**Hand-over note: unattended coffee service for a rental fleet**

I visited a firm that hires out serving equipment to exhibition halls, stations and campuses. They want a robotic coffee vending kiosk: a closed stand in which a robot arm, in plain view, makes hot and iced drinks and hands them to the public with no staff present. They would take 120 a year. Hirers treat the fleet roughly, and every unit moves often.

**Serving**
- Two customers order and collect side by side. One collecting a drink must not stop the arm.
- Cups hold 380 ml: 90 mm rim, 115 mm high, with lids.
- 80 drinks between visits, half of them with milk. No milk may stand outside the cold.
- The arm carries 2.4 kg in its grip, upright or tilted to pour, since they plan to add jugs. Its tool face is ISO 9409-1-50-4-M6, like their other tools.
- The hirer's name is lit and stands above the crowd.

**Site**
- Indoors, up to 35 °C, on hard level floors.
- At most 1.7 m wide, 1.8 m deep and 2.5 m high over everything that sticks out. At most 750 kg without supplies. Two people roll it into place.
- One single-phase supply: 220 V, 50 Hz, 4.5 kW at most, through an IEC 60309 32 A connector.
- No water main and no drain. Their 19-litre bottles are 270 mm across and 490 mm high.

**Public use**
- People lean on it: 250 N straight down on the front edge of an ordering screen.
- Nobody can reach moving machinery. Anything powered that a customer can touch presses with no more than 75 N (ISO 14120).

**Upkeep**
- One fitter with hand tools exchanges any failed drive of the arm on site. The arm does not go away for repair.

# The design

## What the brief turns into

Eighty drinks of about 300 ml, with 40 milk rinses of 60 ml, need 80 × 0.3 + 40 × 0.06 = 26.4 l of water. Two bottles hold 38 l. With no drain, all waste water runs into a 20 l bucket.

The load cases are 2.4 kg at full stretch, 250 N on a screen edge, and a hand in the hatch.

## Room for the arm, and a way out for the drink

The arm stands on the middle line behind a 1,360 mm wide window, with glass on both sides. Cups and lids flank it, and the spouts hang behind it. The appliances fill the rear.

| Choice | Alternative | Why it loses |
|---|---|---|
| Cup sinks into a bay, a shutter closes above it, then a door opens | Hatch in the window | The open hatch leads to the arm, so each collection stops it |
| Door slides down | Door slides up | It needs 230 mm; under 140 mm lies between hatch and deck |
| Six-axis arm | Four-axis arm with a vertical quill | Cannot tilt a jug |
| | Gantry with a tilting head | Its beams cross the window |
| Own arm of exchangeable joints | Bought arm | A failed joint usually goes back to its maker |
| Tube frame with skins | Self-supporting panels | The front opening leaves 55 mm of sheet at each side |

Our own arm needs endurance testing that a bought one has behind it.

## Reach and torque

The furthest cup tube stands 585 mm aside and 300 mm forward of the arm: √(585² + 300²) = 657 mm. From shoulder to grip the arm measures 210 + 205 + 170 + 130 = 715 mm.

With estimated link masses and a 0.6 kg gripper, the shoulder holds (2.4 × 0.715 + 0.6 × 0.62 + 1.84 for the links) × 9.81 = 39 Nm. The other joints follow in the same way. Motor torque is multiplied by 100, at 70% efficiency.

| Joint | Holds, Nm | Joint rated / peak | Motor gives | Brake holds |
|---|---|---|---|---|
| J1 base | no weight | 40 / 80 | 41 | 50 |
| J2 shoulder | 39 | 40 / 80 | 41 | 50 |
| J3 elbow | 22 | 24 / 54 | 25 | 50 |
| J4 roll, J5 pitch | up to 9.8 | 10 / 28 | 13 | 15 |
| J6 tool roll | only what sits off its axis | 10 / 28 | 13 | 15 |

J2 has under 4% in hand, so full stretch with a full jug is a place to pass through, not to wait in. J1's output bearing also takes the 39 Nm as a tipping moment; its rating must be confirmed with the reducer.

Each link slides over a flange and is held by six M4 screws and a 5 mm dowel. If the dowel alone took J2's peak, it would see 80 / 0.035 = 2,290 N. Around its M3 draw thread that is 2,290 / (19.6 − 7.1) = 183 MPa in shear, which hardened steel bears.

## Footing, frame and screens

The arm's foot stands on a 12 mm plate across two 40 × 40 × 2 tubes. Being closed, they resist tipping by twisting: at 39 Nm the foot tilts about 0.7 mrad, or 0.5 mm at the grip.

Two 12 mm brackets carry each screen from the deck rail. The 250 N acts about 234 mm from their middle, so each takes 29 Nm. At the bolt hole 5.4 × 17.5 mm of steel remains: 29,200 / (5.4 × 17.5² / 6) = 106 MPa.

## A hatch that can meet a hand

The door is driven by a 0.08 Nm motor on a screw of 8 mm lead: 2π × 0.08 / 0.008 × 0.64 = 40 N. If the screw ran without friction, it would press with 63 N, or 71 N downward with the door's weight; a 0.13 Nm motor would then reach 110 N. Its 0.05 Nm brake slips at about 78 N, since the screw's friction also resists a push on the nut. The door's weight gives 8 N of that, so a push of about 70 N moves the door down without power. A light curtain and a hollow rubber edge come before that. The driver also reopens a door whose closing takes more than 25 N, of which 8 N lift its weight and the rest is left for wipers and guides. The arm has power only while, in each bay, the door or the shutter is shut. The bay's floor is a pan of 220 × 237 × 8.5 mm, or about 440 ml, so it holds one spilled cup.

## Pieces and processes

At 120 a year, saws, lasers, press brakes and sand moulds suit most pieces.

| Pieces | Material | Process, and what it asks |
|---|---|---|
| Posts, rails, skids | S235 tube | Sawn, drilled in a jig, welded; rivet nuts in the 2 mm walls, which are too thin for threads |
| Skins, front, console, inner wall | DC01, 1.5 mm | Laser, folded, powder-coated; shims behind the skins take up the frame's scatter |
| Deck, bays | 304, 1.5 mm | Laser; bays folded and welded; passivated |
| Pickup doors, shutters | 5052-H32, 4 mm | Laser |
| Door guides | Acetal | Sawn from grooved profile |
| Five arm links | A356 | Sand-cast round one core; 4 mm walls, 3 mm or more of stock on bored mouths |
| Arm base, motor cups, shields, flanges | 6061-T6 | Turned, then drilled and reamed |
| Rotor shafts | 42CrMo4 | Turned from pre-hardened bar, ground |
| Three link covers | PA12 | Printed |
| Cup and lid tubes | Acrylic | Sawn, loading slot milled |

Brewer, ice maker, fridge, reducers, motors, gripper (but not its fingers), screens, glass and castors are bought.

## Milk, warm air, cables

A valve on the fridge opens the milk hose only during a drink; the brewer then rinses it with 60 ml of hot water. The ice maker blows out through a duct whose halves sit on the rear doors.

A closed box at the rear holds the supplies, safety relay and computer. Hoses climb on the right and most leads go down on the left. In the arm, supply and bus run from board to board through the hollow joints.

## Building and opening it

The frame is welded and coated first. Bays, deck, inner wall and appliances follow. Each joint is built as a cartridge and screwed into its link or the base on the bench; the links are then plugged in, slid on, pinned and screwed. Skins, front, screens, roof and sign close the kiosk.

To change a joint, the fitter takes out six screws, draws the dowel by its thread, slides the link off and unplugs it. With the output flange and any cover behind the joint off, six M3 screws free the cartridge. J1, J4 and J6 have no cover behind them, so the base or link that holds the joint comes off as well, to let its lead follow. At J6 the gripper takes the link's place, on four M6 screws. The key switch frees the side panes once the arm is off; if the supply is dead, the fitter takes a lock's leads off the safety relay and frees it with a 24 V battery. Side panels open the bays. The rear doors are 688 mm wide, so the kiosk must be rolled away from a wall.

## Check against the brief

| Target | Verdict |
|---|---|
| 1.7 × 1.8 × 2.5 m | Met: 1,519 wide over the inlet, 1,605 deep from screens to hinges, 2,200 high |
| 750 kg | Met on estimate: 550 kg, or about 630 adding up the pieces; to be weighed |
| Rolled by two people | To be tested; four castors of 250 kg each |
| Rough treatment, frequent moves | Not shown: the jolts of rolling and loading have to be worked out for castors, glass and arm, which only its brakes hold in transit |
| Arm in view | Met: glass on three sides |
| Two customers, arm keeps working | Met for ordering and collecting: two screens and two bays; both customers share one card reader, one code reader and one printer |
| 80 drinks | Met but for the lids, which are to be tried: water as above; 1 kg of beans gives 12.5 g each, 8 l of milk about 190 ml for each of 40, after the 11 ml that each rinse washes out of the hose; 40 cups a tube, nested 7.4 mm apart, take about 404 of 434 mm; 40 lids a tube fit if they nest at most 10 mm apart, since 434 − 39 × 10 leaves 44 mm for the height of one lid |
| Milk in the cold | Met by valve and rinse; hygiene to be tested |
| 2.4 kg, upright or tilted | To be tested: on estimated masses, with the load centred in the grip, J2 holds 39 of 40 Nm and J4 9.8 of 10; the grip needs a friction of 23.5 / (2 × 30) = 0.39 on its silicone sleeves, to be tested wet |
| 380 ml cup | Met: dispensers for a 90 mm rim; the lowered cup stands at 674 to 789 mm, inside the hatch's 648 to 866 mm |
| Tool face | Met: four M6 on a 50 mm circle, 31.5 mm pilot, 6 mm pin |
| Lit name | The sign reaches 2,200 mm; lettering and brightness to be tested |
| 220 V, 4.5 kW, 32 A inlet | Inlet met. Power: 2,700 + 400 + 90 + 768 + 480 = 4,438 W. That would leave 62 W for the losses of both supplies, too little if everything runs at full load together. The computer therefore slows the arm so that it never draws more than 600 W, which leaves 62 + 768 − 600 = 230 W; at 90% efficiency the supplies then lose (600 + 480) / 0.9 − 1,080 = 120 W, so the kiosk takes 4,390 W at most; to be measured |
| No water main or drain | Met for drinks and rinses: 26.4 of 38 l drawn, 2.4 of the bucket's 20 l filled; the ice maker's melt water adds to both and has to be measured |
| 250 N on a screen | Met in the brackets for a load at the screen's middle: 106 of the 235 MPa at which S235 yields. Open at a corner: 143 mm out, with brackets at 94 mm, the nearer one could take (143 + 94) / 188 of the 58.5 Nm, or 267 MPa. Either the wedge is shown to share this out, or the brackets must be thicker; welds and case to be tested |
| 75 N | To be tested: 40 N at the doors by calculation, or 48 N downward with the door's own weight, and 2π × 0.08 / 0.008 + 8 = 71 N even if the screw had no friction; whether such weak motors shut the doors firmly, and within the 25 N at which a blocked door reopens, has to be tested; the lifts are rated 90 N at peak, and their 0.45 Nm motors could stall at 226 N by the same sum, but they have no power while their door is open |
| No reach to machinery | To be tested: interlocks as above. A hand could be at a cup tube before the arm stands still, so a bolt holds each side pane until the arm is off, where a 300 N magnet could be forced; an ejector then offers the edge, since the flush panes have no grip. On soles with a friction of 0.8, a person of 100 kg pulls with up to 100 × 9.81 × 0.8 = 785 N. The locks hold 1,000 N, and the keeper's bond to the glass would see 785 / (22 × 40) = 0.9 MPa. That bond, and how far a pane's corners can be bent open, have to be tested; a lever could still force a pane, and the arm then stops. A pickup door yields at about 70 N: while its lift moves under an open shutter, a hand could meet the lift, or the arm through the deck, before they stop. The arm's ramp alone takes 0.3 s; these times have to be worked out against the hand's way, and the door needs a bolt if they are too long |
| 35 °C | To be tested: the arm's supply may run too hot at constant full load; the air that its box needs has to be worked out first |
| Drive exchanged on site | Possible with hand tools; time to be tested |
| 120 a year | Met: no process needs large series |

## Open points

Release waits for the tests and calculations in the list above, and for the screen brackets. The tests of the doors' force, the side panes' locks and the power come first.

design.py (build123d, millimetres) builds the pieces and their assembly, and ends with product, the parts list, where each made piece names the folder of its shop programs. Its other words: bodies: what moves as one, the first standing still; joins: how the copies of a body hold; joints: a tree, each at 0 in the pose drawn; stops: copies that meet at the end of a range; couples: gears, screws, belts and cables; cables: drawn only; order: each copy with the way it comes from, and how far; show: about six seconds of the product at work; prop: only held or worked on; carries: the load of its use; yearly: how many are made in a year; spec: the ratings, loads, sizes and flows of such a product; drives: what moves each axis; tools: tool points with their payload. Part 1 of 6:

FILE: design.py
"""Robotic coffee kiosk: a welded cabinet, a six-axis arm, and two pickup bays, each with a cup lift, a shutter and a door."""

import math
from bisect import bisect
from collections import namedtuple
from contextlib import contextmanager
from functools import cache
from itertools import accumulate, cycle

from build123d import *


# ---------------------------------------------------------------- drawing aids
X, Y, Z = Vector(1, 0, 0), Vector(0, 1, 0), Vector(0, 0, 1)
SIDES = (-1, 1)
UP = (Align.CENTER, Align.CENTER, Align.MIN)
DOWN = (Align.CENTER, Align.CENTER, Align.MAX)
PITCH = {2.5: 0.45, 3: 0.5, 4: 0.7, 5: 0.8, 6: 1, 8: 1.25, 10: 1.5, 12: 1.75}
TAP_DRILL = {2.5: 2.05, 3: 2.5, 4: 3.3, 5: 4.2, 6: 5, 8: 6.8, 10: 8.5, 12: 10.2}
CLEAR = {2.5: 2.9, 3: 3.4, 4: 4.5, 5: 5.5, 6: 6.6, 8: 9, 10: 11}
DRILL_POINT = 0.5 / math.tan(math.radians(59))

# A drilled hole: mouth, way in, diameter and depth; then its thread and the thread's depth, a countersink, a reamed size, a fine pitch.
Bore = namedtuple("Bore", "at along d depth tap tap_depth sink ream fine", defaults=(0, 0, 0, 0, 0))


def tapped(points, along, size, thread, fine=0):
    return [Bore(Vector(p), along, size - fine if fine else TAP_DRILL[size], thread + 3 * (fine or PITCH[size]), size, thread, fine=fine) for p in points]


def tapped_through(points, along, size, wall, fine=0):
    return tapped(points, along, size, wall + 2 * (fine or PITCH[size]), fine)


def drilled(points, along, d, depth):
    return [Bore(Vector(p), along, d, depth) for p in points]


def reamed(points, along, d, depth):
    return [Bore(Vector(p), along, round(d) - 0.2, depth, ream=d) for p in points]


def polar(r, angle, z=0):
    return Vector(r * math.cos(math.radians(angle)), r * math.sin(math.radians(angle)), z)


def circle_of(count, pcd, z=0, start=0):
    return [polar(pcd / 2, start + 360 * k / count, z) for k in range(count)]


def corners_of(across, along):
    return [(a * across / 2, b * along / 2) for a in SIDES for b in SIDES]


def facing(points, way):
    """Places at these points, each with its z along the given way."""
    return [Plane(origin=p, z_dir=way).location for p in points]


def front(y):
    """An upright sketch plane with x and z as in the product; its normal points at the customer."""
    return Plane.XZ.offset(-y)


def rear(y):
    """The same plane seen from behind: x runs the other way, and the normal points into the kiosk."""
    return Plane(origin=(0, y, 0), x_dir=-X, z_dir=Y)


def lathe(profile):
    """A solid of revolution about z, from (radius, z) corners."""
    with BuildPart() as turned:
        with BuildSketch(Plane.XZ):
            Polygon(*profile, align=None)
        revolve(axis=Axis.Z)
    return turned.part


def ring(outer, inner, z0, z1):
    return lathe([(inner / 2, z0), (outer / 2, z0), (outer / 2, z1), (inner / 2, z1)])


def block(x0, x1, y0, y1, z0, z1):
    return Solid.make_box(x1 - x0, y1 - y0, z1 - z0, Plane(origin=(x0, y0, z0)))


@cache
def drill_shape(d, depth, tap, tap_depth, sink, ream):
    r, start = (tap or ream or d) / 2, -1 if sink else 0
    mouth = [(sink / 2 - start, start), (r, sink / 2 - r)] if sink else [(r, 0)]
    step = [(r, tap_depth), (d / 2, tap_depth)] if tap else []
    return lathe([(0, start), *mouth, *step, ((ream or d) / 2, depth), (0, depth + d * DRILL_POINT)])


def drill(bores):
    """Cuts these holes in the part that is being built."""
    add([facing([b.at], b.along)[0] * drill_shape(*b[2:-1]) for b in bores], mode=Mode.SUBTRACT)


def pierce(plane, points, d, reach=6):
    """Round holes through a sheet that lies at this plane."""
    with BuildSketch(plane) as holes:
        with Locations(*points):
            Circle(d / 2)
    extrude(plane * holes.sketch_local, amount=reach, both=True, mode=Mode.SUBTRACT)


def panel(x0, x1, y0, y1, r=0):
    """A rectangle by its edges, with round corners."""
    with BuildSketch(mode=Mode.PRIVATE) as shape:
        with Locations(((x0 + x1) / 2, (y0 + y1) / 2)):
            RectangleRounded(x1 - x0, y1 - y0, r) if r else Rectangle(x1 - x0, y1 - y0)
    return shape.sketch


def window(plane, shape, reach=6):
    extrude(plane * shape, amount=reach, both=True, mode=Mode.SUBTRACT)


def blended(points, radii, shift=0):
    """Lines and arcs along a row of corners, each corner rounded, all shifted to the left."""
    pts = [Vector(*p) for p in points]
    ways = [(b - a).normalized() for a, b in zip(pts, pts[1:])]
    lefts = [Z.cross(w) for w in ways]
    edges, last = [], pts[0] + lefts[0] * shift
    for k, (corner, r) in enumerate(zip(pts[1:-1], radii)):
        turn = math.copysign(1, ways[k].cross(ways[k + 1]).Z)
        centre = corner - ways[k] * r * math.tan(math.acos(ways[k].dot(ways[k + 1])) / 2) + lefts[k] * r * turn
        arc = [centre - n * (turn * r - shift) for n in (lefts[k], (lefts[k] + lefts[k + 1]).normalized(), lefts[k + 1])]
        edges += [Edge.make_line(last, arc[0]), Edge.make_three_point_arc(*arc)]
        last = arc[2]
    return edges + [Edge.make_line(last, pts[-1] + lefts[-1] * shift)]


def strip(points, t, radii=None, inner=None):
    """The section of a folded sheet. The points run along one face and the metal lies to their left; the inner radius is t unless it is given."""
    turns = [(b[0] - a[0]) * (c[1] - b[1]) - (b[1] - a[1]) * (c[0] - b[0]) for a, b, c in zip(points, points[1:], points[2:])]
    near, far = (blended(points, radii or [(inner or t) + t * (turn > 0) for turn in turns], shift) for shift in (0, t))
    return Face(Wire.combine([*near, *far, Edge.make_line(near[0] @ 0, far[0] @ 0), Edge.make_line(near[-1] @ 1, far[-1] @ 1)])[0])


def fold(axis, start, end, points, t, radii=None):
    """Adds a folded sheet that runs along X (points are y, z), Y (x, z) or Z (x, y)."""
    plane = Plane.YZ.offset(start) if axis == X else front(start) if axis == Y else Plane.XY.offset(start)
    extrude(plane * strip(points, t, radii), amount=end - start, dir=axis)


def dish(plane, outline, lips, t, inner=None):
    """Adds a sheet on the plane, with a flange on each edge of its anticlockwise outline: a height, 0 for none, or the (out, up) corners of a profile."""
    pts = [Vector(*p) for p in outline]
    ways = [(b - a).normalized() for a, b in zip(pts, pts[1:] + pts[:1])]
    lips = [[(0, lip)] if lip and not isinstance(lip, list) else lip for lip in lips]
    backs = [((inner or t) + t) * math.tan(math.atan2(lip[0][1], lip[0][0]) / 2) if lip else 0 for lip in lips]
    floor = [p + (ways[k] * backs[k - 1] - ways[k - 1] * backs[k]) / ways[k - 1].cross(ways[k]).Z for k, p in enumerate(pts)]
    extrude(plane * Face(Wire.make_polygon(floor)), amount=t, dir=plane.z_dir)
    for a, b, way, lip, back in zip(floor, floor[1:] + floor[:1], ways, lips, backs):
        if lip:
            across = Plane(origin=a + way.cross(Z) * back, x_dir=way.cross(Z), z_dir=-way)
            extrude(plane.location * across.location * strip([(-back - 0.5, 0), (0, 0), *lip], t, inner=inner), amount=(b - a).length, dir=plane.x_dir * way.X + plane.y_dir * way.Y)


def edge_flange(plane, start, end, high, t, inner):
    """Turns up a stretch of a sheet's edge between two relief slots. The sheet lies on the plane, to the left of the edge."""
    a, b = Vector(*start), Vector(*end)
    way, length, back = (b - a).normalized(), (b - a).length, inner + t
    along = Plane(plane.location * Plane(origin=a, x_dir=way, z_dir=Z).location)
    with BuildSketch(mode=Mode.PRIVATE) as notch:
        add(panel(-t, length + t, -t, back))
        with Locations((-t, 0), (length + t, 0)):
            SlotCenterToCenter(2 * back + t, 2 * t, rotation=90)
    window(along, notch.sketch, 2 * t)
    across = Plane(origin=along.origin, x_dir=-along.y_dir, z_dir=-along.x_dir)
    extrude(across * strip([(-back - 0.5, 0), (0, 0), (0, high)], t, inner=inner), amount=length, dir=along.x_dir)


def oblong(x0, x1, y0, y1):
    return [(x0, y0), (x1, y0), (x1, y1), (x0, y1)]


def centred(width, height):
    return oblong(-width / 2, width / 2, -height / 2, height / 2)


def section(x, y0, y1, half, n):
    """A link's outline across x, from y0 to y1 and twice the half wide. n: 2 is an ellipse, 3 is fuller."""
    edges = []
    for high in (half, -half):
        turns = [k * math.pi / 200 for k in range(201)]
        fine = [Vector(x, (y0 + y1) / 2 + (y1 - y0) / 2 * math.copysign(abs(math.cos(t)) ** (2 / n), math.cos(t)), high * round(math.sin(t), 9) ** (2 / n)) for t in turns]
        run = [0, *accumulate((b - a).length for a, b in zip(fine, fine[1:]))]
        spots = [(bisect(run, s := run[-1] * k / 8) - 1, s) for k in range(1, 8)]
        points = [fine[0], *(fine[i] + (fine[i + 1] - fine[i]) * ((s - run[i]) / (run[i + 1] - run[i])) for i, s in spots), fine[-1]]
        edges.append(Edge.make_spline(points, [Z * math.copysign(run[-1] / 8, way * high) for way in (1, -1)], parameters=list(range(9)), scale=False))
    return Wire(edges)


def domed(row, depth):
    x, y0, y1, half, n = row
    y = (y0 + y1) / 2
    return [(x + depth * (1 - math.sqrt(1 - f * f)), y + (y0 - y) * f, y + (y1 - y) * f, half * f, n) for f in (0.12, 0.2, 0.3, 0.4, 0.5, 0.6, 0.7, 0.8, 0.87, 0.93, 0.97, 0.99, 1)]


def even(rows):
    """Rows at even steps, on curves that pass through the given ones and never overshoot them."""
    steps = [math.hypot(b[0] - a[0], max(abs(v - u) for u, v in zip(a[1:4], b[1:4]))) for a, b in zip(rows, rows[1:])]
    rates = [[(v - u) / h for u, v in zip(a, b)] for a, b, h in zip(rows, rows[1:], steps)]
    slopes = [rates[0], *([2 * p * q / (p + q) if p * q > 0 else 0 for p, q in zip(a, b)] for a, b in zip(rates, rates[1:])), rates[-1]]
    out, count = [], max(round(sum(steps) / 5), 36)
    for i in range(count):
        s, k = i * sum(steps) / (count - 1), 0
        while k < len(steps) - 1 and s > steps[k]:
            s, k = s - steps[k], k + 1
        t, h = s / steps[k], steps[k]
        out.append([(1 + 2 * t) * (1 - t) ** 2 * a + t * (1 - t) ** 2 * h * p + t * t * (3 - 2 * t) * b + t * t * (t - 1) * h * q for a, b, p, q in zip(rows[k], rows[k + 1], slopes[k], slopes[k + 1])])
    return out


@cache
def flowing(rows, domes, wall=0):
    """A smooth solid along x through rows (x, y0, y1, half width, n), closed by domes of these depths (0: cut square). With a wall: the room inside."""
    rows = list(rows)
    if wall:
        near = [(rows[max(k - 1, 0)], rows[min(k + 1, len(rows) - 1)]) for k in range(len(rows))]
        thick = [[wall * math.hypot(1, (b[i] - a[i]) / (b[0] - a[0])) for i in (1, 2, 3)] for a, b in near]
        rows = [(x, y0 + w[0], y1 - w[1], half - w[2], n) for (x, y0, y1, half, n), w in zip(rows, thick)]
    for way, depth in zip((1, -1), domes):
        first, *rest = rows[::way]
        first = (first[0] + way * wall, *first[1:])
        rows = ((domed(first, way * (depth - wall)) if depth else [first]) + rest)[::way]
    return Solid.make_loft([section(*row) for row in even(rows)])


# ---------------------------------------------------------------- cabinet: sizes
WIDTH, DEPTH, HEIGHT, UNDERSIDE, CHAMFER = 1470, 1370, 1960, 120, 48
SHEET, PLATE, GLASS, SKIN_BEND = 1.5, 2, 6, 3.5
FRONT_DEPTH, LAP = 19, 38                                   # the front tray; a skin's flange on a tube
OPENING, OPENING_Z, PICTURE_Z, OPENING_R = 1360, (598, 1840), (173, 428), 18
GLOW, OVERLAP = 16, 22                                      # the lit strip round an opening; a panel's lap behind it
DECK_Z, CEILING_Z, STEP_Z = 1005, 1845, 1236
BORDER, BORDER_R = 24, 80                                   # the black frame of the front window
SIDE_WINDOW_Y, PANE_GAP, SIDE_SEAM = (85, 720), 3, 1.5         # each side is two sheets, whose seam runs down the window's rear edge
WALL_Y, STEP_Y = 780, 940
DISPLAY, DISPLAY_Z, DISPLAY_VESA = (1106, 480), 1564, (400, 200)
LIGHT, LIGHT_AT = (392, 204), [(x, 440 + y) for x, y in corners_of(442, 216)]
BAY_X, PAD_Y, PAD_D = 393, 150, 100
ARM_Y, ARM_FOOT_Z = 430, 923

# The welded frame of square tube
TUBE, TUBE_WALL, SKID = 40, 2, (100, 50, 4)
POST_X = WIDTH / 2 - SHEET - TUBE / 2
SPAN = 2 * POST_X - TUBE
FRONT_Y, MID_Y, REAR_Y = FRONT_DEPTH + SHEET + TUBE / 2, WALL_Y + TUBE / 2, DEPTH - SHEET - TUBE / 2
FRAME_FOOT, FRAME_TOP = UNDERSIDE + SHEET + SKID[1], HEIGHT - 2 * SHEET
SILL_Z, TOP_Z, DECK_RAIL_Z = FRAME_FOOT + TUBE / 2, FRAME_TOP - TUBE / 2, DECK_Z - SHEET - TUBE / 2
ARM_PLATE = (220, 150, 12)
BAY_RAIL_Z, LIFT_RAIL_Z, ARM_RAIL_Z, SHELF_RAIL_Z = 626, 760, ARM_FOOT_Z - ARM_PLATE[2] - TUBE / 2, 1260
FLOOR_Z, SHELF_Z = SILL_Z + TUBE / 2 + SHEET, SHELF_RAIL_Z + TUBE / 2 + PLATE
ARM_RAIL_Y = (ARM_Y - 55, ARM_Y + 55)
BAY_RAIL_Y = (95, 250)
REAR_DOOR_DEPTH = 20
SHELF_RAIL_Y = (MID_Y, 1075, DEPTH - REAR_DOOR_DEPTH - TUBE / 2)
LONG_SIDE, SHORT_SIDE = MID_Y - FRONT_Y - TUBE, REAR_Y - MID_Y - TUBE
LONG_SIDE_Y, SHORT_SIDE_Y = (FRONT_Y + MID_Y) / 2, (MID_Y + REAR_Y) / 2
SIDE_POST_Y = 540                                           # the bearers of the bays and the arm end here, clear of the seam's flanges
BEARER, SIDE_POST = SIDE_POST_Y - FRONT_Y - TUBE, DECK_RAIL_Z - SILL_Z - TUBE
SLEEVE_TUBE = (12, 1.5)                                     # welded through a rail, so that a bolt clamps solid steel
CASTOR_X, CASTOR_Y, CASTOR_BOLTS = 612, (113, 1320), corners_of(60, 70)

# Where the screws stand
HINGE_Z, HINGE_PITCH = (400, 1064, 1728), 30
HINGE_SCREW_Z = [z + s * HINGE_PITCH / 2 for z in HINGE_Z for s in SIDES]
PIVOT_Z, PIVOT_SCREW_Z, GUARD_Z, GUARD_SCREW_Z = (1120, 1720), 38, 1270, 70
SKIN_EARTH, SERVICE_EARTH, ROOF_EARTH, DOOR_EARTH, FRONT_EARTH = (1200, 1800), (620, 380), (-150, 1200), (640, 1560), (-150, 20)
SKIN_FOOT_X, SKIN_FOOT_Y, PANE_STOP_Z = 648, ((220, 680), (760, 1210)), (1040, 1540, 1805)
CLEAT_Z, WINDOW_SILL_Y = (350, 700, 1035, 1420, 1830), [LONG_SIDE_Y + 250 * k for k in (-1, 0, 1)]
GUARD_LEAD = (POST_X - 11, 80)
ROOF_X, TOP_SIDE_Y, CROSS_X = (-560, -190, 190, 560), (-200, 200), (-400, 0, 400)
ROOF_Y = [y + dy for y in (LONG_SIDE_Y, SHORT_SIDE_Y) for dy in TOP_SIDE_Y]
WALL_SCREW_X, PANEL_SCREW_X, ARM_BOLT_X, AXIS_SCREW_X, BAY_SCREW_X = 350, (-665, -255), 90, 28, 80
DISPLAY_RAIL_Z = [DISPLAY_Z + s * DISPLAY_VESA[1] / 2 for s in SIDES]
STUD_X = OPENING / 2 + GLOW / 2
CONSOLE_STUDS = [(s * STUD_X, z) for s in SIDES for z in (660, 940)] + [(x, OPENING_Z[0] - GLOW / 2) for x in (-590, -170, 170, 590)]
WINDOW_STUDS = [(s * STUD_X, z) for s in SIDES for z in (1080, 1420, 1760)] + [(x, OPENING_Z[1] + GLOW / 2) for x in (-480, -160, 160, 480)]
PICTURE_STUDS = [(x, z) for x in (-600, -200, 200, 600) for z in (PICTURE_Z[0] - GLOW / 2, PICTURE_Z[1] + GLOW / 2)]

# The rounded housings and their tubes
HOUSING, HOUSING_R, HOUSING_AT, HOUSING_TOP = (210, 386), 55, (585, 233), 1310
NOTCH_X, NOTCH_Z, NOTCH_R = 13, (1020, 1212), 60
MAGAZINE_Y, MAGAZINE_D, MAGAZINE_WALL, MAGAZINE_TOP, MAGAZINE_SEAT = (-103, 103), 130, 3, 1735, 8
DISPENSER, DISPENSER_PCD = (170, 86), 152
LOADING_SLOT, LOADING_TURN = (96, 200), 35                  # stacks go in sideways from the side door

# What stands behind the wall
Unit = namedtuple("Unit", "size at")                        # a bought box: width, depth, height; the middle of its foot
BREWER, ICE_MAKER = Unit((340, 410, 500), (420, 1108, SHELF_Z)), Unit((300, 410, 540), (30, 1108, SHELF_Z))
FRIDGE, WATER_PUMP = Unit((380, 440, 500), (450, 1090, FLOOR_Z)), Unit((170, 90, 95), (-580, 900, FLOOR_Z))
SYRUP_RACK = Unit((300, 130, 420), (20, 895, FLOOR_Z))
MILK_VALVE, MILK_STEM = Unit((60, 40, 50), (550, 1012, FLOOR_Z + FRIDGE.size[2])), (20, 45)        # its seat lies at the foot of the stem, in the cold
EAR = 10                                                    # from a box's side to its foot screw
SPOUT_AT, ICE_AT, ICE_CHUTE_D, GROUNDS_AT, GROUNDS_D = (300, 868), (110, 868), 50, (420, 1190), 90
SPOUT_SCREWS = [(SPOUT_AT[0] + s * 22, SPOUT_AT[1]) for s in SIDES]
MELT_AT, RINSE_AT, MELT_D, HOSE_HOLE_D = (30, 1160), (280, 1230), 12, 44
HOSE_HOLE, CABLE_HOLE, DISPLAY_LEAD = (645, 1012), (-640, 1010), (-150, DISPLAY_Z)
DRIP_PAN, DRIP_AT = (320, 96, 40), (205, 880)
FAN, FAN_HOLES, FAN_AT = 120, corners_of(105, 105), [(s * 350, 1100) for s in SIDES]
LEAD_HOLE, SHELF_HOLE, SIGN_LEAD, CEILING_LEAD = 20, 76, (-100, FRONT_Y), (-500, 1880)
STRIP_LEADS, SIGN_LEAD_D = [(-STUD_X, 800), (-STUD_X, 300)], 10

# What the left side carries, as y and z
STOP_AT, KEY_AT, BUTTON_D = (200, 937), (280, 937), 22
INLET_AT, INLET_D, INLET_SHROUD, INLET_FLANGE, INLET_SCREWS = (945, 1400), 57, 48, (75, 4), corners_of(60, 60)        # IEC 60309, 32 A
ISOLATOR_AT = (INLET_AT[0], 1690)                           # the main switch has the inlet's flange
INLET_CHANNEL, INLET_X = (120, 18), PLATE - POST_X - TUBE / 2          # both are screwed to a channel of the frame, and the skin passes over them


def foot_screws(unit):
    (width, depth, _), (x, y, _) = unit
    return [(x + s * (width / 2 + EAR), y + dy) for s in SIDES for dy in ((-depth / 3, depth / 3) if depth > 200 else (0,))]


# ---------------------------------------------------------------- frame
RIVET_NUT, NUT_PLATE, CLINCH_HOLE = (7, 8, 11), (82, 94, 10), 5.4          # a flush M5 rivet nut: body, head, length


def in_tube(points, along):
    return [Bore(Vector(p) - along * TUBE / 2, along, RIVET_NUT[0], 2 * TUBE_WALL, sink=RIVET_NUT[1]) for p in points]


def along_x(xs):
    return [(x, 0, 0) for x in xs]


def up_post(heights):
    return [(0, 0, z - FRAME_FOOT) for z in heights]


def about_bays(offset):
    return [bay * BAY_X + s * offset for bay in SIDES for s in SIDES]


VENT = drilled([(60, 0, -TUBE / 2)], Z, 5, 5)
SKID_LENGTH, POST_HEIGHT = REAR_Y - FRONT_Y + TUBE, FRAME_TOP - FRAME_FOOT - 4
SKID_HOLES = (drilled([(dx, y + dy, 0) for y in CASTOR_Y for dx, dy in CASTOR_BOLTS], Z, CLEAR[10], SKID[2] + 1)
              + tapped_through([(0, FRONT_Y, 0)], Z, 4, SKID[2])
              + tapped_through([(s * (SKIN_FOOT_X - CASTOR_X), y, 0) for s in SIDES for row in SKIN_FOOT_Y for y in row], Z, 5, SKID[2]))
NUT_PLATE_HOLES = tapped_through(CASTOR_BOLTS, Z, 10, NUT_PLATE[2])
FRONT_POST_HOLES = in_tube(up_post(GUARD_Z + s * GUARD_SCREW_Z for s in SIDES), -Y)
MIDDLE_POST_HOLES = in_tube(up_post(z + s * PIVOT_SCREW_Z for z in PIVOT_Z for s in SIDES) + up_post(CLEAT_Z), Y)
REAR_POST_HOLES = in_tube(up_post(HINGE_SCREW_Z), Y)
PLAIN_RAIL_HOLES = LONG_SIDE_RAIL_HOLES = SHORT_SIDE_RAIL_HOLES = BEARER_HOLES = SIDE_POST_HOLES = VENT
WINDOW_RAIL_HOLES = (in_tube(along_x(y - LONG_SIDE_Y for y in WINDOW_SILL_Y), -Z)
                     + drilled([(s * (LONG_SIDE_Y - GUARD_LEAD[1]), POST_X - GUARD_LEAD[0], TUBE / 2) for s in SIDES], -Z, SIGN_LEAD_D, TUBE + 1))
LONG_TOP_RAIL_HOLES = SHORT_TOP_RAIL_HOLES = in_tube(along_x(TOP_SIDE_Y), -Z)
JOIST_HOLES = in_tube(along_x(HOUSING_AT[1] + y - LONG_SIDE_Y for y in MAGAZINE_Y), -Z)
TOP_RAIL_HOLES = in_tube(along_x(ROOF_X), -Z) + in_tube(along_x(CROSS_X), -Y) + drilled([(SIGN_LEAD[0], 0, TUBE / 2)], -Z, SIGN_LEAD_D, TUBE + 1)
DECK_RAIL_HOLES = in_tube(along_x(CROSS_X), -Z)
BAY_RAIL_HOLES = in_tube(along_x(about_bays(AXIS_SCREW_X)), Y) + in_tube(along_x(about_bays(BAY_SCREW_X)), -Z)
ARM_RAIL_HOLES = in_tube(along_x(about_bays(AXIS_SCREW_X)), Y) + drilled([(s * ARM_BOLT_X, 0, TUBE / 2) for s in SIDES], -Z, SLEEVE_TUBE[0] + 0.1, TUBE + 1)
DISPLAY_RAIL_HOLES = (in_tube(along_x(s * WALL_SCREW_X for s in SIDES), Y) + in_tube(along_x(PANEL_SCREW_X), -Y)
                      + [hole for way, d in ((Y, CLEAR[6]), (-Y, 13)) for hole in drilled([X * s * DISPLAY_VESA[0] / 2 - way * TUBE / 2 for s in SIDES], way, d, 2 * TUBE_WALL)])
SWITCH_X, SWITCH_PITCH = 200, 22
LATCH_RAIL_HOLES = in_tube(along_x(side * SWITCH_X + s * SWITCH_PITCH / 2 for side in SIDES for s in SIDES), Z)


def square_tube(plane, length, holes, size=(TUBE, TUBE, TUBE_WALL)):
    width, height, wall = size
    with BuildPart() as tube:
        with BuildSketch(plane):
            RectangleRounded(width, height, 2 * wall)
            RectangleRounded(width - 2 * wall, height - 2 * wall, wall, mode=Mode.SUBTRACT)
        extrude(amount=length)
        drill(holes)
    return tube.part


def rail(length, holes):
    return square_tube(Plane.YZ.offset(-length / 2), length, holes)


def make_skid():
    return square_tube(Plane(origin=(0, FRONT_Y - TUBE / 2, SKID[1] / 2), x_dir=X, z_dir=Y), SKID_LENGTH, SKID_HOLES, SKID)


def make_nut_plate():
    with BuildPart() as plate:
        with BuildSketch():
            RectangleRounded(*NUT_PLATE[:2], 4)
        extrude(amount=NUT_PLATE[2])
        drill(NUT_PLATE_HOLES)
    return plate.part


def make_rail_sleeve():
    return ring(SLEEVE_TUBE[0], SLEEVE_TUBE[0] - 2 * SLEEVE_TUBE[1], 0, TUBE)


def make_front_post():
    return square_tube(Plane.XY, POST_HEIGHT, FRONT_POST_HOLES)


def make_rear_post():
    return square_tube(Plane.XY, POST_HEIGHT, REAR_POST_HOLES)


def make_middle_post():
    return square_tube(Plane.XY, POST_HEIGHT, MIDDLE_POST_HOLES)


def make_plain_rail():
    return rail(SPAN, PLAIN_RAIL_HOLES)


def make_top_rail():
    return rail(SPAN, TOP_RAIL_HOLES)


def make_deck_rail():
    return rail(SPAN, DECK_RAIL_HOLES)


def make_bay_rail():
    return rail(SPAN, BAY_RAIL_HOLES)


def make_arm_rail():
    return rail(SPAN, ARM_RAIL_HOLES)


def make_display_rail():
    return rail(SPAN, DISPLAY_RAIL_HOLES)


def make_latch_rail():
    return rail(SPAN, LATCH_RAIL_HOLES)


def make_long_side_rail():
    return rail(LONG_SIDE, LONG_SIDE_RAIL_HOLES)


def make_window_rail():
    return rail(LONG_SIDE, WINDOW_RAIL_HOLES)


def make_bearer():
    return rail(BEARER, BEARER_HOLES)


def make_side_post():
    return rail(SIDE_POST, SIDE_POST_HOLES)


def make_short_side_rail():
    return rail(SHORT_SIDE, SHORT_SIDE_RAIL_HOLES)


def make_long_top_rail():
    return rail(LONG_SIDE, LONG_TOP_RAIL_HOLES)


def make_short_top_rail():
    return rail(SHORT_SIDE, SHORT_TOP_RAIL_HOLES)


def make_joist():
    return rail(LONG_SIDE, JOIST_HOLES)


INNER = SPAN / 2 - 2                                        # half the width of what passes between the posts
FLOOR_NUTS = [p for unit in (FRIDGE, WATER_PUMP, SYRUP_RACK) for p in foot_screws(unit)]
SHELF_NUTS, EARTH_AT = foot_screws(BREWER) + foot_screws(ICE_MAKER) + SPOUT_SCREWS, (-168, 890)


def make_floor():
    with BuildPart() as floor:
        extrude(panel(-INNER, INNER, FRONT_Y, REAR_Y - 10), amount=SHEET)
        pierce(Plane.XY, FLOOR_NUTS, CLINCH_HOLE)
    return floor.part


def make_shelf():
    with BuildPart() as shelf:
        extrude(panel(-INNER, INNER, MID_Y, SHELF_RAIL_Y[2]), amount=PLATE)
        pierce(Plane.XY, [ICE_AT], ICE_CHUTE_D + 4)
        pierce(Plane.XY, [GROUNDS_AT], GROUNDS_D + 4)
        pierce(Plane.XY, [SPOUT_AT], 30)
        pierce(Plane.XY, [CABLE_HOLE], SHELF_HOLE)
        pierce(Plane.XY, [HOSE_HOLE], HOSE_HOLE_D)
        pierce(Plane.XY, [MELT_AT, RINSE_AT], MELT_D + 8)
        pierce(Plane.XY, SHELF_NUTS, CLINCH_HOLE)
        pierce(Plane.XY, [EARTH_AT], 4)
    return shelf.part


def make_side_liner():
    with BuildPart() as liner:
        extrude(Plane.YZ * panel(FRONT_Y, WALL_Y, DECK_Z, TOP_Z - TUBE / 2 - 2), amount=SHEET / 2, both=True)
        extrude(Plane.YZ * panel(FRONT_Y + TUBE / 2 + 4, WALL_Y, TOP_Z - TUBE, TOP_Z), amount=SHEET / 2, both=True)
        window(Plane.YZ, panel(SIDE_WINDOW_Y[0], SIDE_WINDOW_Y[1] - 50, DECK_Z + BORDER, OPENING_Z[1] - BORDER, BORDER_R))
    return liner.part


SEAM, SLIP, TIGHT, EDGE = 0.5, 0.04, 0.02, 0.5              # gap between links; off a pilot; on a press fit; a lead-in
ARM_FOOT_PCD, FOOT_DOWEL = 112, (6, 20)
ARM_FOOT_BOLTS, ARM_FOOT_DOWELS = circle_of(6, ARM_FOOT_PCD), [polar(ARM_FOOT_PCD / 2, a) for a in (30, 150)]
ARM_PLATE_BOLTS = [(s * ARM_BOLT_X, y - ARM_Y) for s in SIDES for y in ARM_RAIL_Y]
ARM_PLATE_HOLES = (tapped_through([Vector(p.Y, -p.X, ARM_PLATE[2]) for p in ARM_FOOT_BOLTS], -Z, 6, ARM_PLATE[2])
                   + reamed([Vector(p.Y, -p.X, ARM_PLATE[2]) for p in ARM_FOOT_DOWELS], -Z, FOOT_DOWEL[0] - TIGHT, ARM_PLATE[2] + 2))


def make_arm_plate():
    with BuildPart() as plate:
        with BuildSketch():
            RectangleRounded(*ARM_PLATE[:2], 8)
            Circle(20, mode=Mode.SUBTRACT)
            with Locations(*ARM_PLATE_BOLTS):
                Circle(10 / 2, mode=Mode.SUBTRACT)
        extrude(amount=ARM_PLATE[2])
        drill(ARM_PLATE_HOLES)
    return plate.part


# ---------------------------------------------------------------- outer skins
FRONT_LAP = FRONT_DEPTH + SHEET + LAP
SKIN_TOP = HEIGHT - SHEET


def opening(heights, grow=0):
    return panel(-OPENING / 2 - grow, OPENING / 2 + grow, heights[0] - grow, heights[1] + grow, OPENING_R + grow)


def make_front_surround():
    half, knee = WIDTH / 2, UNDERSIDE + CHAMFER
    outline = [(CHAMFER - half, UNDERSIDE), (half - CHAMFER, UNDERSIDE), (half, knee), (half, SKIN_TOP), (-half, SKIN_TOP), (-half, knee)]
    side = FRONT_DEPTH - 1
    with BuildPart() as surround:
        dish(rear(0), outline, [FRONT_LAP, side, side, FRONT_LAP, side, side], SHEET, SKIN_BEND)
        for s in SIDES:                                     # the long flanges clear those of the side skins
            for z, back in ((SKIN_TOP, TUBE), (UNDERSIDE, CHAMFER + 20)):
                window(Plane.XY.offset(z), panel(s * half - back, s * half + back, side, FRONT_LAP + 1), 2)
        for heights in (OPENING_Z, PICTURE_Z):
            window(front(0), opening(heights))
        pierce(front(0), CONSOLE_STUDS + WINDOW_STUDS + PICTURE_STUDS, 4)
        pierce(Plane.XY.offset(UNDERSIDE), [FRONT_EARTH], 4)
        pierce(front(0), STRIP_LEADS, 5)
        pierce(Plane.XY.offset(SKIN_TOP), [(x, FRONT_Y) for x in ROOF_X], CLEAR[6])
        pierce(Plane.XY.offset(SKIN_TOP), [SIGN_LEAD], SIGN_LEAD_D)
        pierce(Plane.XY.offset(UNDERSIDE), [(s * CASTOR_X, FRONT_Y) for s in SIDES], CLEAR[5])
    return surround.part


SKIN_FACE, SKIN_FOOT, SKIN_LIP = Plane.YZ.offset(-WIDTH / 2), [(CHAMFER, CHAMFER), (CHAMFER, CHAMFER + 52)], 18
SEAM_Z = (SILL_Z + TUBE / 2 + 8, DECK_RAIL_Z - TUBE / 2 - 8)            # between these rails both sheets are flanged along the seam
CLEAT, SHIM = (34, 32, 40), 3                               # shims take up the welded frame's scatter


def skin_screws(part):
    """Holes in the flanges under the roof and under the skid; the lower one clears the castors."""
    pierce(Plane.XY.offset(SKIN_TOP), [(-POST_X, y) for y in ROOF_Y[2 * part:2 * part + 2]], CLEAR[6])
    pierce(Plane.XY.offset(UNDERSIDE), [(-SKIN_FOOT_X, y) for y in SKIN_FOOT_Y[part]], CLEAR[6])
    window(Plane.XY.offset(UNDERSIDE), panel(CHAMFER + SKIN_LIP - WIDTH / 2, 0, CASTOR_Y[part] - 100, CASTOR_Y[part] + 60, 3), 2)


@cache
def service_panel():
    """The front sheet of a side. It draws off sideways, and opens the bays' drives and drains to a fitter; three of its screws lie behind the locked pane."""
    with BuildPart() as sheet:
        dish(SKIN_FACE, oblong(FRONT_DEPTH, SIDE_WINDOW_Y[1], UNDERSIDE + CHAMFER, SKIN_TOP), [SKIN_FOOT, 0, LAP, LAP], SHEET, SKIN_BEND)
        window(SKIN_FACE, panel(SIDE_WINDOW_Y[0], WALL_Y, DECK_Z, OPENING_Z[1], 4))
        edge_flange(SKIN_FACE, *[(SIDE_WINDOW_Y[1], z) for z in SEAM_Z], SKIN_LIP, SHEET, SKIN_BEND)
        edge_flange(SKIN_FACE, (SIDE_WINDOW_Y[1], DECK_Z), (SIDE_WINDOW_Y[0] + 10, DECK_Z), LAP, SHEET, SKIN_BEND)
        pierce(Plane.XY.offset(DECK_Z), [(-POST_X, y) for y in WINDOW_SILL_Y], CLEAR[6])
        pierce(SKIN_FACE, [SERVICE_EARTH], 4)
        skin_screws(0)
    return sheet.part


@cache
def rear_skin():
    with BuildPart() as skin:
        dish(SKIN_FACE, oblong(SIDE_WINDOW_Y[1] + SIDE_SEAM, DEPTH, UNDERSIDE + CHAMFER, SKIN_TOP), [SKIN_FOOT, LAP, LAP, 0], SHEET, SKIN_BEND)
        edge_flange(SKIN_FACE, *[(SIDE_WINDOW_Y[1] + SIDE_SEAM, z) for z in SEAM_Z[::-1]], SKIN_LIP, SHEET, SKIN_BEND)
        pierce(SKIN_FACE, [SKIN_EARTH], 4)
        pierce(front(DEPTH), [(-POST_X, z) for z in HINGE_SCREW_Z], CLEAR[6])
        skin_screws(1)
    return skin.part


def make_left_service_panel():
    with BuildPart() as sheet:
        add(service_panel())
        pierce(SKIN_FACE, [STOP_AT, KEY_AT], BUTTON_D + 0.5)
    return sheet.part


def make_right_service_panel():
    with BuildPart() as sheet:
        add(service_panel())
        mirror(about=Plane.YZ, mode=Mode.REPLACE)
    return sheet.part


def make_left_skin():
    with BuildPart() as skin:
        add(rear_skin())
        with BuildSketch(SKIN_FACE):
            with Locations(INLET_AT, ISOLATOR_AT):
                RectangleRounded(INLET_FLANGE[0] + 6, INLET_FLANGE[0] + 6, 8)
        extrude(amount=SHEET, mode=Mode.SUBTRACT)
    return skin.part


def make_right_skin():
    with BuildPart() as skin:
        add(rear_skin())
        mirror(about=Plane.YZ, mode=Mode.REPLACE)
    return skin.part


def make_skin_cleat():                                      # spot-welded inside a skin, and screwed to the middle post
    (reach, foot, length), x, y = CLEAT, SHEET - WIDTH / 2, WALL_Y - SHIM
    with BuildPart() as cleat:
        fold(Z, -length / 2, length / 2, [(x + reach, y), (x, y), (x, y - foot)], SHEET)
        pierce(front(y), [(-POST_X, 0)], CLEAR[6])
    return cleat.part


def make_inlet_channel():
    (width, lip), face = INLET_CHANNEL, Plane.YZ.offset(INLET_X)
    near, far = (INLET_AT[0] + s * width / 2 for s in SIDES)
    with BuildPart() as channel:
        fold(Z, SHELF_RAIL_Z + TUBE / 2, TOP_Z - TUBE / 2, [(INLET_X + lip, far), (INLET_X, far), (INLET_X, near), (INLET_X + lip, near)], PLATE)
        pierce(face, [INLET_AT, ISOLATOR_AT], INLET_D + 1)
        pierce(face, [(y + dy, z + dz) for y, z in (INLET_AT, ISOLATOR_AT) for dy, dz in INLET_SCREWS], CLINCH_HOLE)
    return channel.part


def fan_grilles(points):
    with BuildSketch(mode=Mode.PRIVATE) as slots:
        with Locations(*points):
            for y in range(-50, 51, 10):                    # they fill the fan's bore
                with Locations((0, y)):
                    SlotOverall(round(2 * math.sqrt((FAN / 2 - 2) ** 2 - y ** 2)), 8)
    return slots.sketch


def make_roof():
    with BuildPart() as roof:
        extrude(Plane.XY.offset(-SHEET) * panel(1 - WIDTH / 2, WIDTH / 2 - 1, 0, DEPTH - 2 * SHEET - 2), amount=SHEET)
        fold(X, -INNER, INNER, [(DEPTH, -TUBE), (DEPTH, 0), (DEPTH - 10, 0)], SHEET)
        pierce(Plane.XY, [(x, FRONT_Y) for x in ROOF_X] + [(s * POST_X, y) for s in SIDES for y in ROOF_Y], CLEAR[6])
        pierce(front(DEPTH), [(x, TOP_Z - HEIGHT) for x in CROSS_X], CLEAR[6])
        pierce(Plane.XY, [(x + dx, y + dy) for x, y in FAN_AT for dx, dy in FAN_HOLES], CLEAR[4])
        pierce(Plane.XY, [SIGN_LEAD], SIGN_LEAD_D)
        pierce(Plane.XY, [ROOF_EARTH], 4)
        window(Plane.XY, fan_grilles(FAN_AT))
    return roof.part


REAR_DOOR = (SPAN / 2 - 6, FRAME_TOP - FRAME_FOOT - 2 * TUBE - 12)
REAR_DOOR_X, REAR_DOOR_Z = REAR_DOOR[0] / 2 + 2, (FRAME_TOP + FRAME_FOOT) / 2
HINGE_X, HINGE_RISE, LEAF = SPAN / 2 - 2, 6, 3
HINGE_REACH = POST_X - HINGE_X
LOCK_X, LOCK_D, LOCK_FLATS, LOCK_SQUARE, TONGUE = 66, 19, 16, 6, 3
# Three locks, keyed alike, hold each door against the latch rail and a stop at its foot and its head. A tube stiffens its free edge.
DOOR_STOP, LOCK_STAND = (190, 6, 24), 22
DOOR_STOP_Z = (FRAME_FOOT + TUBE + DOOR_STOP[2] / 2, FRAME_TOP - TUBE - DOOR_STOP[2] / 2)
LOCK_Z = (DOOR_STOP_Z[0] + DOOR_STOP[2] / 2 + LOCK_STAND, SHELF_RAIL_Z - TUBE / 2 - LOCK_STAND, DOOR_STOP_Z[1] - DOOR_STOP[2] / 2 - LOCK_STAND)
LOCK_REACH, SHORT_LOCK_REACH = REAR_DOOR_DEPTH + TUBE, REAR_DOOR_DEPTH + DOOR_STOP[1]
STIFFENER, STIFFENER_X, STIFFENER_LENGTH = (30, 15, 1.5), 26, REAR_DOOR[1] - 20
# Each door carries half of a duct that seals on the ice maker's back and leads its condenser air outside.
EXHAUST, EXHAUST_Z, EXHAUST_SEAL, SEAL_SQUEEZE = (244, 200), SHELF_Z + 150, (15, 10), 3
ICE_MAKER_BACK = ICE_MAKER.at[1] + ICE_MAKER.size[1] / 2


def double_d(play=0):
    with BuildSketch(mode=Mode.PRIVATE) as shape:
        Circle((LOCK_D + play) / 2)
        Rectangle(LOCK_FLATS + play, 2 * LOCK_D, mode=Mode.INTERSECT)
    return shape.sketch


def exhaust_reach(side):
    return EXHAUST[0] / 2 + side * ICE_MAKER.at[0]


def rear_door(side):
    near, far = STIFFENER_X + STIFFENER[0] / 2 + 4, exhaust_reach(side) - 5
    with BuildPart() as door:
        dish(front(0), centred(*REAR_DOOR), [REAR_DOOR_DEPTH] * 4, SHEET, SKIN_BEND)
        pierce(front(0), [(side * (HINGE_X - HINGE_REACH - REAR_DOOR_X), z - REAR_DOOR_Z) for z in HINGE_SCREW_Z], CLEAR[5])
        pierce(front(0), [(side * (DOOR_EARTH[0] - REAR_DOOR_X), DOOR_EARTH[1] - REAR_DOOR_Z)], 4)
        with BuildSketch(front(0)):
            with Locations(*[(side * (LOCK_X - REAR_DOOR_X), z - REAR_DOOR_Z) for z in LOCK_Z]):
                add(double_d(0.3))
            for at, columns, rows in (((0, -600), 3, 8), ((side * 75, 420), 2, 16)):       # air comes in here
                with Locations(at):
                    with GridLocations(150, 16, columns, rows):
                        SlotOverall(120, 6)
            with Locations((side * ((near + far) / 2 - REAR_DOOR_X), EXHAUST_Z - REAR_DOOR_Z)):
                with GridLocations(0, 11, 1, 17):
                    SlotOverall(far - near, 8)
        extrude(amount=SHEET, mode=Mode.SUBTRACT)
    return door.part


def make_left_rear_door():
    return rear_door(-1)


def make_right_rear_door():
    return rear_door(1)


def make_door_stiffener():
    with BuildPart() as tube:
        width, deep, wall = STIFFENER
        with BuildSketch():
            RectangleRounded(width, deep, 2 * wall)
            RectangleRounded(width - 2 * wall, deep - 2 * wall, wall, mode=Mode.SUBTRACT)
        extrude(amount=STIFFENER_LENGTH / 2, both=True)
    return tube.part


def make_door_stop():
    with BuildPart() as stop:
        with BuildSketch(front(0)):
            RectangleRounded(DOOR_STOP[0], DOOR_STOP[2], 2)
        extrude(amount=DOOR_STOP[1])
    return stop.part


def exhaust_duct(side):
    (low, high), near, far = (EXHAUST_Z + s * EXHAUST[1] / 2 for s in SIDES), side * 5, side * exhaust_reach(side)
    past_stiffener = STIFFENER_X + STIFFENER[0] / 2 + 0.5
    with BuildPart() as duct:
        fold(Y, ICE_MAKER_BACK + EXHAUST_SEAL[1] - SEAL_SQUEEZE, DEPTH - SHEET, [(near, low), (far, low), (far, high), (near, high)][::side], SHEET)
        window(Plane.XY.offset(EXHAUST_Z), panel(-past_stiffener, past_stiffener, DEPTH - SHEET - STIFFENER[1] - 0.5, DEPTH + 10, 2), EXHAUST[1])
    return duct.part


def make_left_duct():
    return exhaust_duct(-1)


def make_right_duct():
    return exhaust_duct(1)


def make_duct_tape():
    width, thick = EXHAUST_SEAL
    with BuildPart() as tape:
        with BuildSketch(rear(0)):
            Rectangle(EXHAUST[0] + width, EXHAUST[1] + width)
            Rectangle(EXHAUST[0] - width, EXHAUST[1] - width, mode=Mode.SUBTRACT)
        extrude(amount=thick)
    return tape.part


def hinge_leaf(side, knuckles):
    with BuildPart() as leaf:
        with Locations((side * 20, LEAF / 2, 0)):
            Box(27, LEAF, 50)
        for z, length in knuckles:
            with Locations((0, HINGE_RISE, z)):
                Cylinder(5.5, length)
            with Locations((side * 4.5, LEAF / 2 + 0.5, z)):
                Box(6, LEAF + 1, length)
        with Locations((0, HINGE_RISE, 0)):
            Cylinder(2.5, 50) if side > 0 else Cylinder(2.55, 50, mode=Mode.SUBTRACT)
        pierce(front(0), [(side * HINGE_REACH, s * HINGE_PITCH / 2) for s in SIDES], CLEAR[5])
    return leaf.part


def make_hinge_post_leaf():
    return hinge_leaf(1, [(-18.5, 13), (18.5, 13)])


def make_hinge_door_leaf():
    return hinge_leaf(-1, [(0, 23.8)])


def make_lock_body(reach):
    with BuildPart() as barrel:
        add(lathe([(0, 4), (13, 4), (14, 0), (0, 0)]))
        extrude(double_d(), amount=1 - reach)
        Hole(5)
    return barrel.part


def lock_tip(reach):
    return 0.2 - TONGUE - reach


def lock_holes(reach):
    return tapped([(0, 0, lock_tip(reach))], Z, 4, 9)


def make_lock_spindle(reach):
    with BuildPart() as spindle:
        add(lathe([(0, 7), (8, 7), (8, 4.05), (4.95, 4.05), (4.95, 0.95 - reach), (8, 0.95 - reach), (8, -reach), (0, -reach)]))
        add(block(-LOCK_SQUARE / 2, LOCK_SQUARE / 2, -LOCK_SQUARE / 2, LOCK_SQUARE / 2, lock_tip(reach), -reach))
        add(block(-1, 1, -4, 4, 4.5, 7), mode=Mode.SUBTRACT)
        drill(lock_holes(reach))
    return spindle.part


def make_lock_nut():
    with BuildPart() as nut:
        hexagon(24, 5)
        Hole(LOCK_D / 2)
    return nut.part


def make_lock_tongue():
    with BuildPart() as tongue:
        with BuildSketch():
            SlotCenterPoint((0, 14), (0, 28), 16)
            Rectangle(LOCK_SQUARE + 0.1, LOCK_SQUARE + 0.1, mode=Mode.SUBTRACT)
        extrude(amount=-TONGUE)
    return tongue.part


def make_door_switch():
    with BuildPart() as switch:
        Box(34, 30, 16, align=DOWN)
        add(block(-5, 5, 15, TUBE / 2 + REAR_DOOR_DEPTH - SHEET, -13, -3))
        pierce(Plane.XY, [(s * SWITCH_PITCH / 2, 0) for s in SIDES], CLEAR[5], 17)
    return switch.part


# The side windows are flush glass doors, through which cups and lids are loaded and the deck is cleaned
PIVOT_STAND, PIVOT_BACK, PIVOT_EAR, KNUCKLE = 7, 15, 4, (13, 6, 24, 60)         # knuckle: outside, pin, middle length, whole length
PIVOT_X, PIVOT_Y = WIDTH / 2 - GLASS - PIVOT_STAND, SIDE_WINDOW_Y[1] - PIVOT_BACK
GUARD, GUARD_EAR = (26, 52, 120), 3
KEEPER, KEEPER_TONGUE, BOLT_EYE = (3, 22, 40), (14, 5, 16), (8, 7)              # plate; tongue: reach, thickness, width; eye: its distance from the plate, diameter
KEEPER_Y = GUARD[1] - KEEPER[1] / 2
GUARD_FACE = WIDTH / 2 - GLASS - KEEPER[0] - POST_X
PANE_STOP, BUFFER = (20, 46, 12), 3
PANE_STOP_X, PANE_BUFFER_Y = WIDTH / 2 - GLASS - BUFFER, SIDE_WINDOW_Y[0] + 13


def make_side_pane():
    with BuildPart() as pane:
        extrude(Plane.YZ * panel(SIDE_WINDOW_Y[0] + PANE_GAP, SIDE_WINDOW_Y[1] - PANE_GAP, DECK_Z + PANE_GAP, OPENING_Z[1] - PANE_GAP, 3), amount=GLASS / 2, both=True)
    return pane.part


def make_pane_stop():                                       # it carries a rubber buffer behind the pane's free edge
    with BuildPart() as stop:
        extrude(panel(PANE_STOP_X - PANE_STOP[0], PANE_STOP_X, FRONT_Y + TUBE / 2, FRONT_Y + TUBE / 2 + PANE_STOP[1], 2), amount=PANE_STOP[2] / 2, both=True)
    return stop.part


def make_pivot_bracket():
    (outside, pin, middle, whole), post = KNUCKLE, WALL_Y - PIVOT_Y
    with BuildPart() as bracket:
        add([ring(outside, 0, -whole / 2, whole / 2), block(-26, 0, -6, 0, -whole / 2, whole / 2), block(-26, -20, 0, post, -whole / 2, whole / 2)])
        add(block(-26, 3, post - PIVOT_EAR, post, -PIVOT_SCREW_Z - 8, PIVOT_SCREW_Z + 8))
        add(block(-PIVOT_STAND, PIVOT_STAND, -PIVOT_STAND, PIVOT_STAND, -middle / 2 - 0.05, middle / 2 + 0.05), mode=Mode.SUBTRACT)
        Cylinder(pin / 2, whole)
        pierce(front(post), [(POST_X - PIVOT_X, s * PIVOT_SCREW_Z) for s in SIDES], CLEAR[6])
    return bracket.part


def make_pivot_leaf():
    outside, pin, middle, whole = KNUCKLE
    with BuildPart() as leaf:
        Cylinder(outside / 2, middle)
        add(block(0, PIVOT_STAND, 0, 11, -middle / 2, middle / 2))                     # the heel that stops it square
        add([block(1, PIVOT_STAND, -10, 0, -middle / 2, middle / 2), block(1, PIVOT_STAND, -70, -10, -whole / 2, whole / 2)])
        Hole((pin + 0.06) / 2)
    return leaf.part


def keeper_tongue(play=0):
    reach, thick, wide = KEEPER_TONGUE
    return block(GUARD_FACE - reach - play, GUARD_FACE + 1, KEEPER_Y - thick / 2 - play, KEEPER_Y + thick / 2 + play, -wide / 2 - play, wide / 2 + play)


def make_guard_lock():
    """Its bolt is drawn back here; when the pane is locked, it stands in the eye of the keeper's tongue."""
    width, deep, high = GUARD
    with BuildPart() as lock:
        add(block(GUARD_FACE - width, GUARD_FACE, 0, deep, -high / 2, high / 2))
        add(block(GUARD_FACE - width, GUARD_FACE, 0, GUARD_EAR, -GUARD_SCREW_Z - 8, GUARD_SCREW_Z + 8))
        add(keeper_tongue(0.5), mode=Mode.SUBTRACT)
        pierce(front(0), [(0, s * GUARD_SCREW_Z) for s in SIDES], CLEAR[6])
    return lock.part


def make_keeper():
    (thick, width, high), (back, eye) = KEEPER, BOLT_EYE
    with BuildPart() as plate:
        extrude(Plane.YZ.offset(GUARD_FACE) * panel(KEEPER_Y - width / 2, KEEPER_Y + width / 2, -high / 2, high / 2, 2), amount=thick)
        add(keeper_tongue())
        pierce(front(KEEPER_Y), [(GUARD_FACE - back, 0)], eye)
    return plate.part


# A castor's origin lies on the floor under its swivel; the wheel trails toward the customer.
WHEEL_D, WHEEL_WIDTH, TRAIL, CASTOR_TOP, CASTOR_PLATE, FORK_WIDTH, FORK_TOP = 75, 34, 45, UNDERSIDE + SHEET, 4, 52, 90
AXLE, PEDAL_WIDTH = Plane.YZ.shift_origin((0, -TRAIL, WHEEL_D / 2)), 76


def make_castor_plate():
    with BuildPart() as plate:
        extrude(Plane.XY.offset(CASTOR_TOP) * panel(-48, 48, -47, 47, 8), amount=-CASTOR_PLATE)
        add(lathe([(0, FORK_TOP), (33, FORK_TOP), (36, FORK_TOP + 5), (33, FORK_TOP + 11), (36, FORK_TOP + 17), (36, CASTOR_TOP - 1), (0, CASTOR_TOP - 1)]))
        pierce(Plane.XY.offset(CASTOR_TOP), CASTOR_BOLTS, CLEAR[10])
    return plate.part

def make_castor_fork():
    with BuildPart() as fork:
        with BuildSketch(Plane.YZ) as cheek:
            Polygon((-TRAIL - 14, 22), (-TRAIL + 14, 22), (30, 70), (30, FORK_TOP), (-TRAIL - 20, FORK_TOP), align=None)
            fillet(cheek.vertices(), 6)
        extrude(amount=FORK_WIDTH / 2, both=True)
        fillet([edge for side in fork.faces().filter_by(Axis.X) for edge in side.edges()], 4)
        add(block(-WHEEL_WIDTH / 2 - 1, WHEEL_WIDTH / 2 + 1, -80, 10, 0, WHEEL_D + 3), mode=Mode.SUBTRACT)
        with BuildSketch(Plane.YZ) as pedal:                # the brake pedal straddles the fork
            Polygon((12, 74), (12, 34), (46, 26), (60, 40), (60, 68), (40, 74), align=None)
            fillet(pedal.vertices(), 4)
        extrude(amount=PEDAL_WIDTH / 2, both=True)
        add(AXLE * ring(10, 0, -FORK_WIDTH / 2, FORK_WIDTH / 2))
        for s in SIDES:
            with BuildSketch(AXLE.offset(s * FORK_WIDTH / 2)):
                RegularPolygon(9, 6)
            extrude(amount=s * 7)
    return fork.part


def make_castor_wheel():
    with BuildPart() as wheel:
        Cylinder(WHEEL_D / 2, WHEEL_WIDTH)
        fillet(wheel.edges().filter_by(GeomType.CIRCLE), 5)
        Hole(10.1 / 2)
    return wheel.part


# ---------------------------------------------------------------- sign
SIGN_HEIGHT, SIGN_DEPTH, BADGE_R, BADGE_Z, ACRYLIC = 175, 60, 125, 115, 3
SIGN_FOOT_X = WIDTH / 2 - 45
SIGN_FACE, SIGN_BLEND = 8, 6                                # the face's thickness, and the round on its rim
BADGE_PEAK = BADGE_Z + BADGE_R * math.tan(math.radians(135 / 2))
SIGN_CORNERS = [(SIGN_FOOT_X, 0), (WIDTH / 2, 0), (WIDTH / 2, SIGN_HEIGHT), (BADGE_PEAK - SIGN_HEIGHT - WIDTH / 2, SIGN_HEIGHT),
                (-WIDTH / 2, BADGE_PEAK), (-WIDTH / 2, 0), (-SIGN_FOOT_X, 0)]
SIGN_RADII = [25, 50, 70, BADGE_R, 25]
SIGN_BOSS, SIGN_SCREWS = (20, SIGN_DEPTH - SHEET - SIGN_FACE), [(x, z) for x in (-600, 0, 600) for z in (40, 152)]
SIGN_BOSS_HOLES = tapped([(0, 0, 0)], Z, 5, 13)


def sign_sheet(t):
    with BuildPart() as sheet:
        outline = blended(SIGN_CORNERS, SIGN_RADII) + [Edge.make_line(SIGN_CORNERS[-1], SIGN_CORNERS[0])]
        extrude(front(0) * Face(Wire.combine(outline)[0]), amount=t, dir=Y)
    return sheet.part


def make_sign_face():
    with BuildPart() as face:
        add(sign_sheet(SIGN_FACE))
        fillet(face.faces().sort_by(Axis.Y)[0].edges(), SIGN_BLEND)
    return face.part


def make_sign_back():
    with BuildPart() as back:
        add(sign_sheet(SHEET))
        pierce(front(0), SIGN_SCREWS, CLEAR[6])
    return back.part


def make_sign_boss():
    return turned([(0, 0), (SIGN_BOSS[0] / 2, 0), (SIGN_BOSS[0] / 2, SIGN_BOSS[1]), (0, SIGN_BOSS[1])], SIGN_BOSS_HOLES)


def make_sign_rim():
    with BuildPart() as rim:
        fold(Y, SIGN_FACE, SIGN_DEPTH - SHEET, SIGN_CORNERS, SHEET, SIGN_RADII)
    return rim.part


def make_sign_foot():
    with BuildPart() as foot:
        extrude(panel(-SIGN_FOOT_X, SIGN_FOOT_X, SIGN_FACE, SIGN_DEPTH - SHEET), amount=SHEET)
        pierce(Plane.XY, [(x, FRONT_Y) for x in ROOF_X], CLEAR[6])
        pierce(Plane.XY, [SIGN_LEAD], SIGN_LEAD_D)
    return foot.part


def make_sign_lamp():
    with BuildPart() as lamp:
        extrude(front(0) * panel(-670, 670, -20, 20, 4), amount=5)
    return lamp.part


# ---------------------------------------------------------------- front: window, console, screens
CONSOLE_BACK = 2 * SHEET
HATCH, HATCH_Z, HATCH_R = (210, 218), 757, 14
RECESS, RECESS_Z = (318, 80, 90), 920
POCKET, POCKET_Z = (124, 124, 40), 742
PAPER_WAY, ROLL, DRAWER, DRAWER_Y, DRAWER_TRAVEL, CURTAIN = 104, (80, 58), 96, (35.5, 196), 130, (20, 15, 220)
PAPER_AT = (DRAWER_Y[0] + 4.5 + ROLL[0] / 2, -2)
READER_D, READER_X, READER_Z, READER_BODY, READER_SCREWS = 106, 160, 745, 70, circle_of(3, 88, start=90)
BEZEL, BEZEL_Z, PAPER = (94, 32, 5), 632, (76, 8)
FRAME_LEADS = [(s * (BAY_X + 85), HATCH_Z + HATCH[1] / 2 + GLOW / 2) for s in SIDES] + [(0, RECESS_Z - RECESS[1] / 2 - GLOW / 2)]
PRINTER_STUDS = [(s * 42, BEZEL_Z + 9) for s in SIDES]
SCREEN, SCREEN_TILT, SCREEN_FOOT, SCREEN_RIM = (286, 362, 36), 27, (-222, 880), 8
WEDGE_WIDTH, WEDGE_Z, WEDGE_LEAD = 264, (896, DECK_Z), (60, 916, 938)
# Two brackets on the deck rail carry each screen and a customer who leans on it
BRACKET, BRACKET_X, BRACKET_Z, BOLT_Z, STEADY_Z, NUT_BAR = 12, 94, (898, 1000), 952, 912, (256, 20, 8)
WEDGE_BOLTS, WEDGE_SCREWS = ([(s * BRACKET_X, z) for s in SIDES] for z in (BOLT_Z, STEADY_Z))
SCREEN_BRACKET_HOLES = [hole for z, d in ((BOLT_Z, CLEAR[6]), (STEADY_Z, CLEAR[5])) for hole in drilled([(0, CONSOLE_BACK, z)], Y, d, FRONT_DEPTH)]
NUT_BAR_HOLES = tapped_through([(x, 0, NUT_BAR[2]) for x, _ in WEDGE_BOLTS], -Z, 5, NUT_BAR[2])
WEDGE_FLOOR, WEDGE_LID = [(30, 85), (30, 186)], [(50, 90)]      # beyond the back plate's edge, and forward
SCREEN_VESA = [(x, SCREEN[1] / 2 + y) for x, y in corners_of(100, 100)]
# A screen's own frame: its origin is the middle of the lower front edge, and z looks at the customer.
SCREEN_PLANE = Plane(origin=(0, *SCREEN_FOOT), x_dir=X, z_dir=Vector(0, -1, math.tan(math.radians(SCREEN_TILT))))


def rounded_hole(size, at=(0, 0), grow=0):
    return panel(at[0] - size[0] / 2 - grow, at[0] + size[0] / 2 + grow, at[1] - size[1] / 2 - grow, at[1] + size[1] / 2 + grow, HATCH_R + grow)
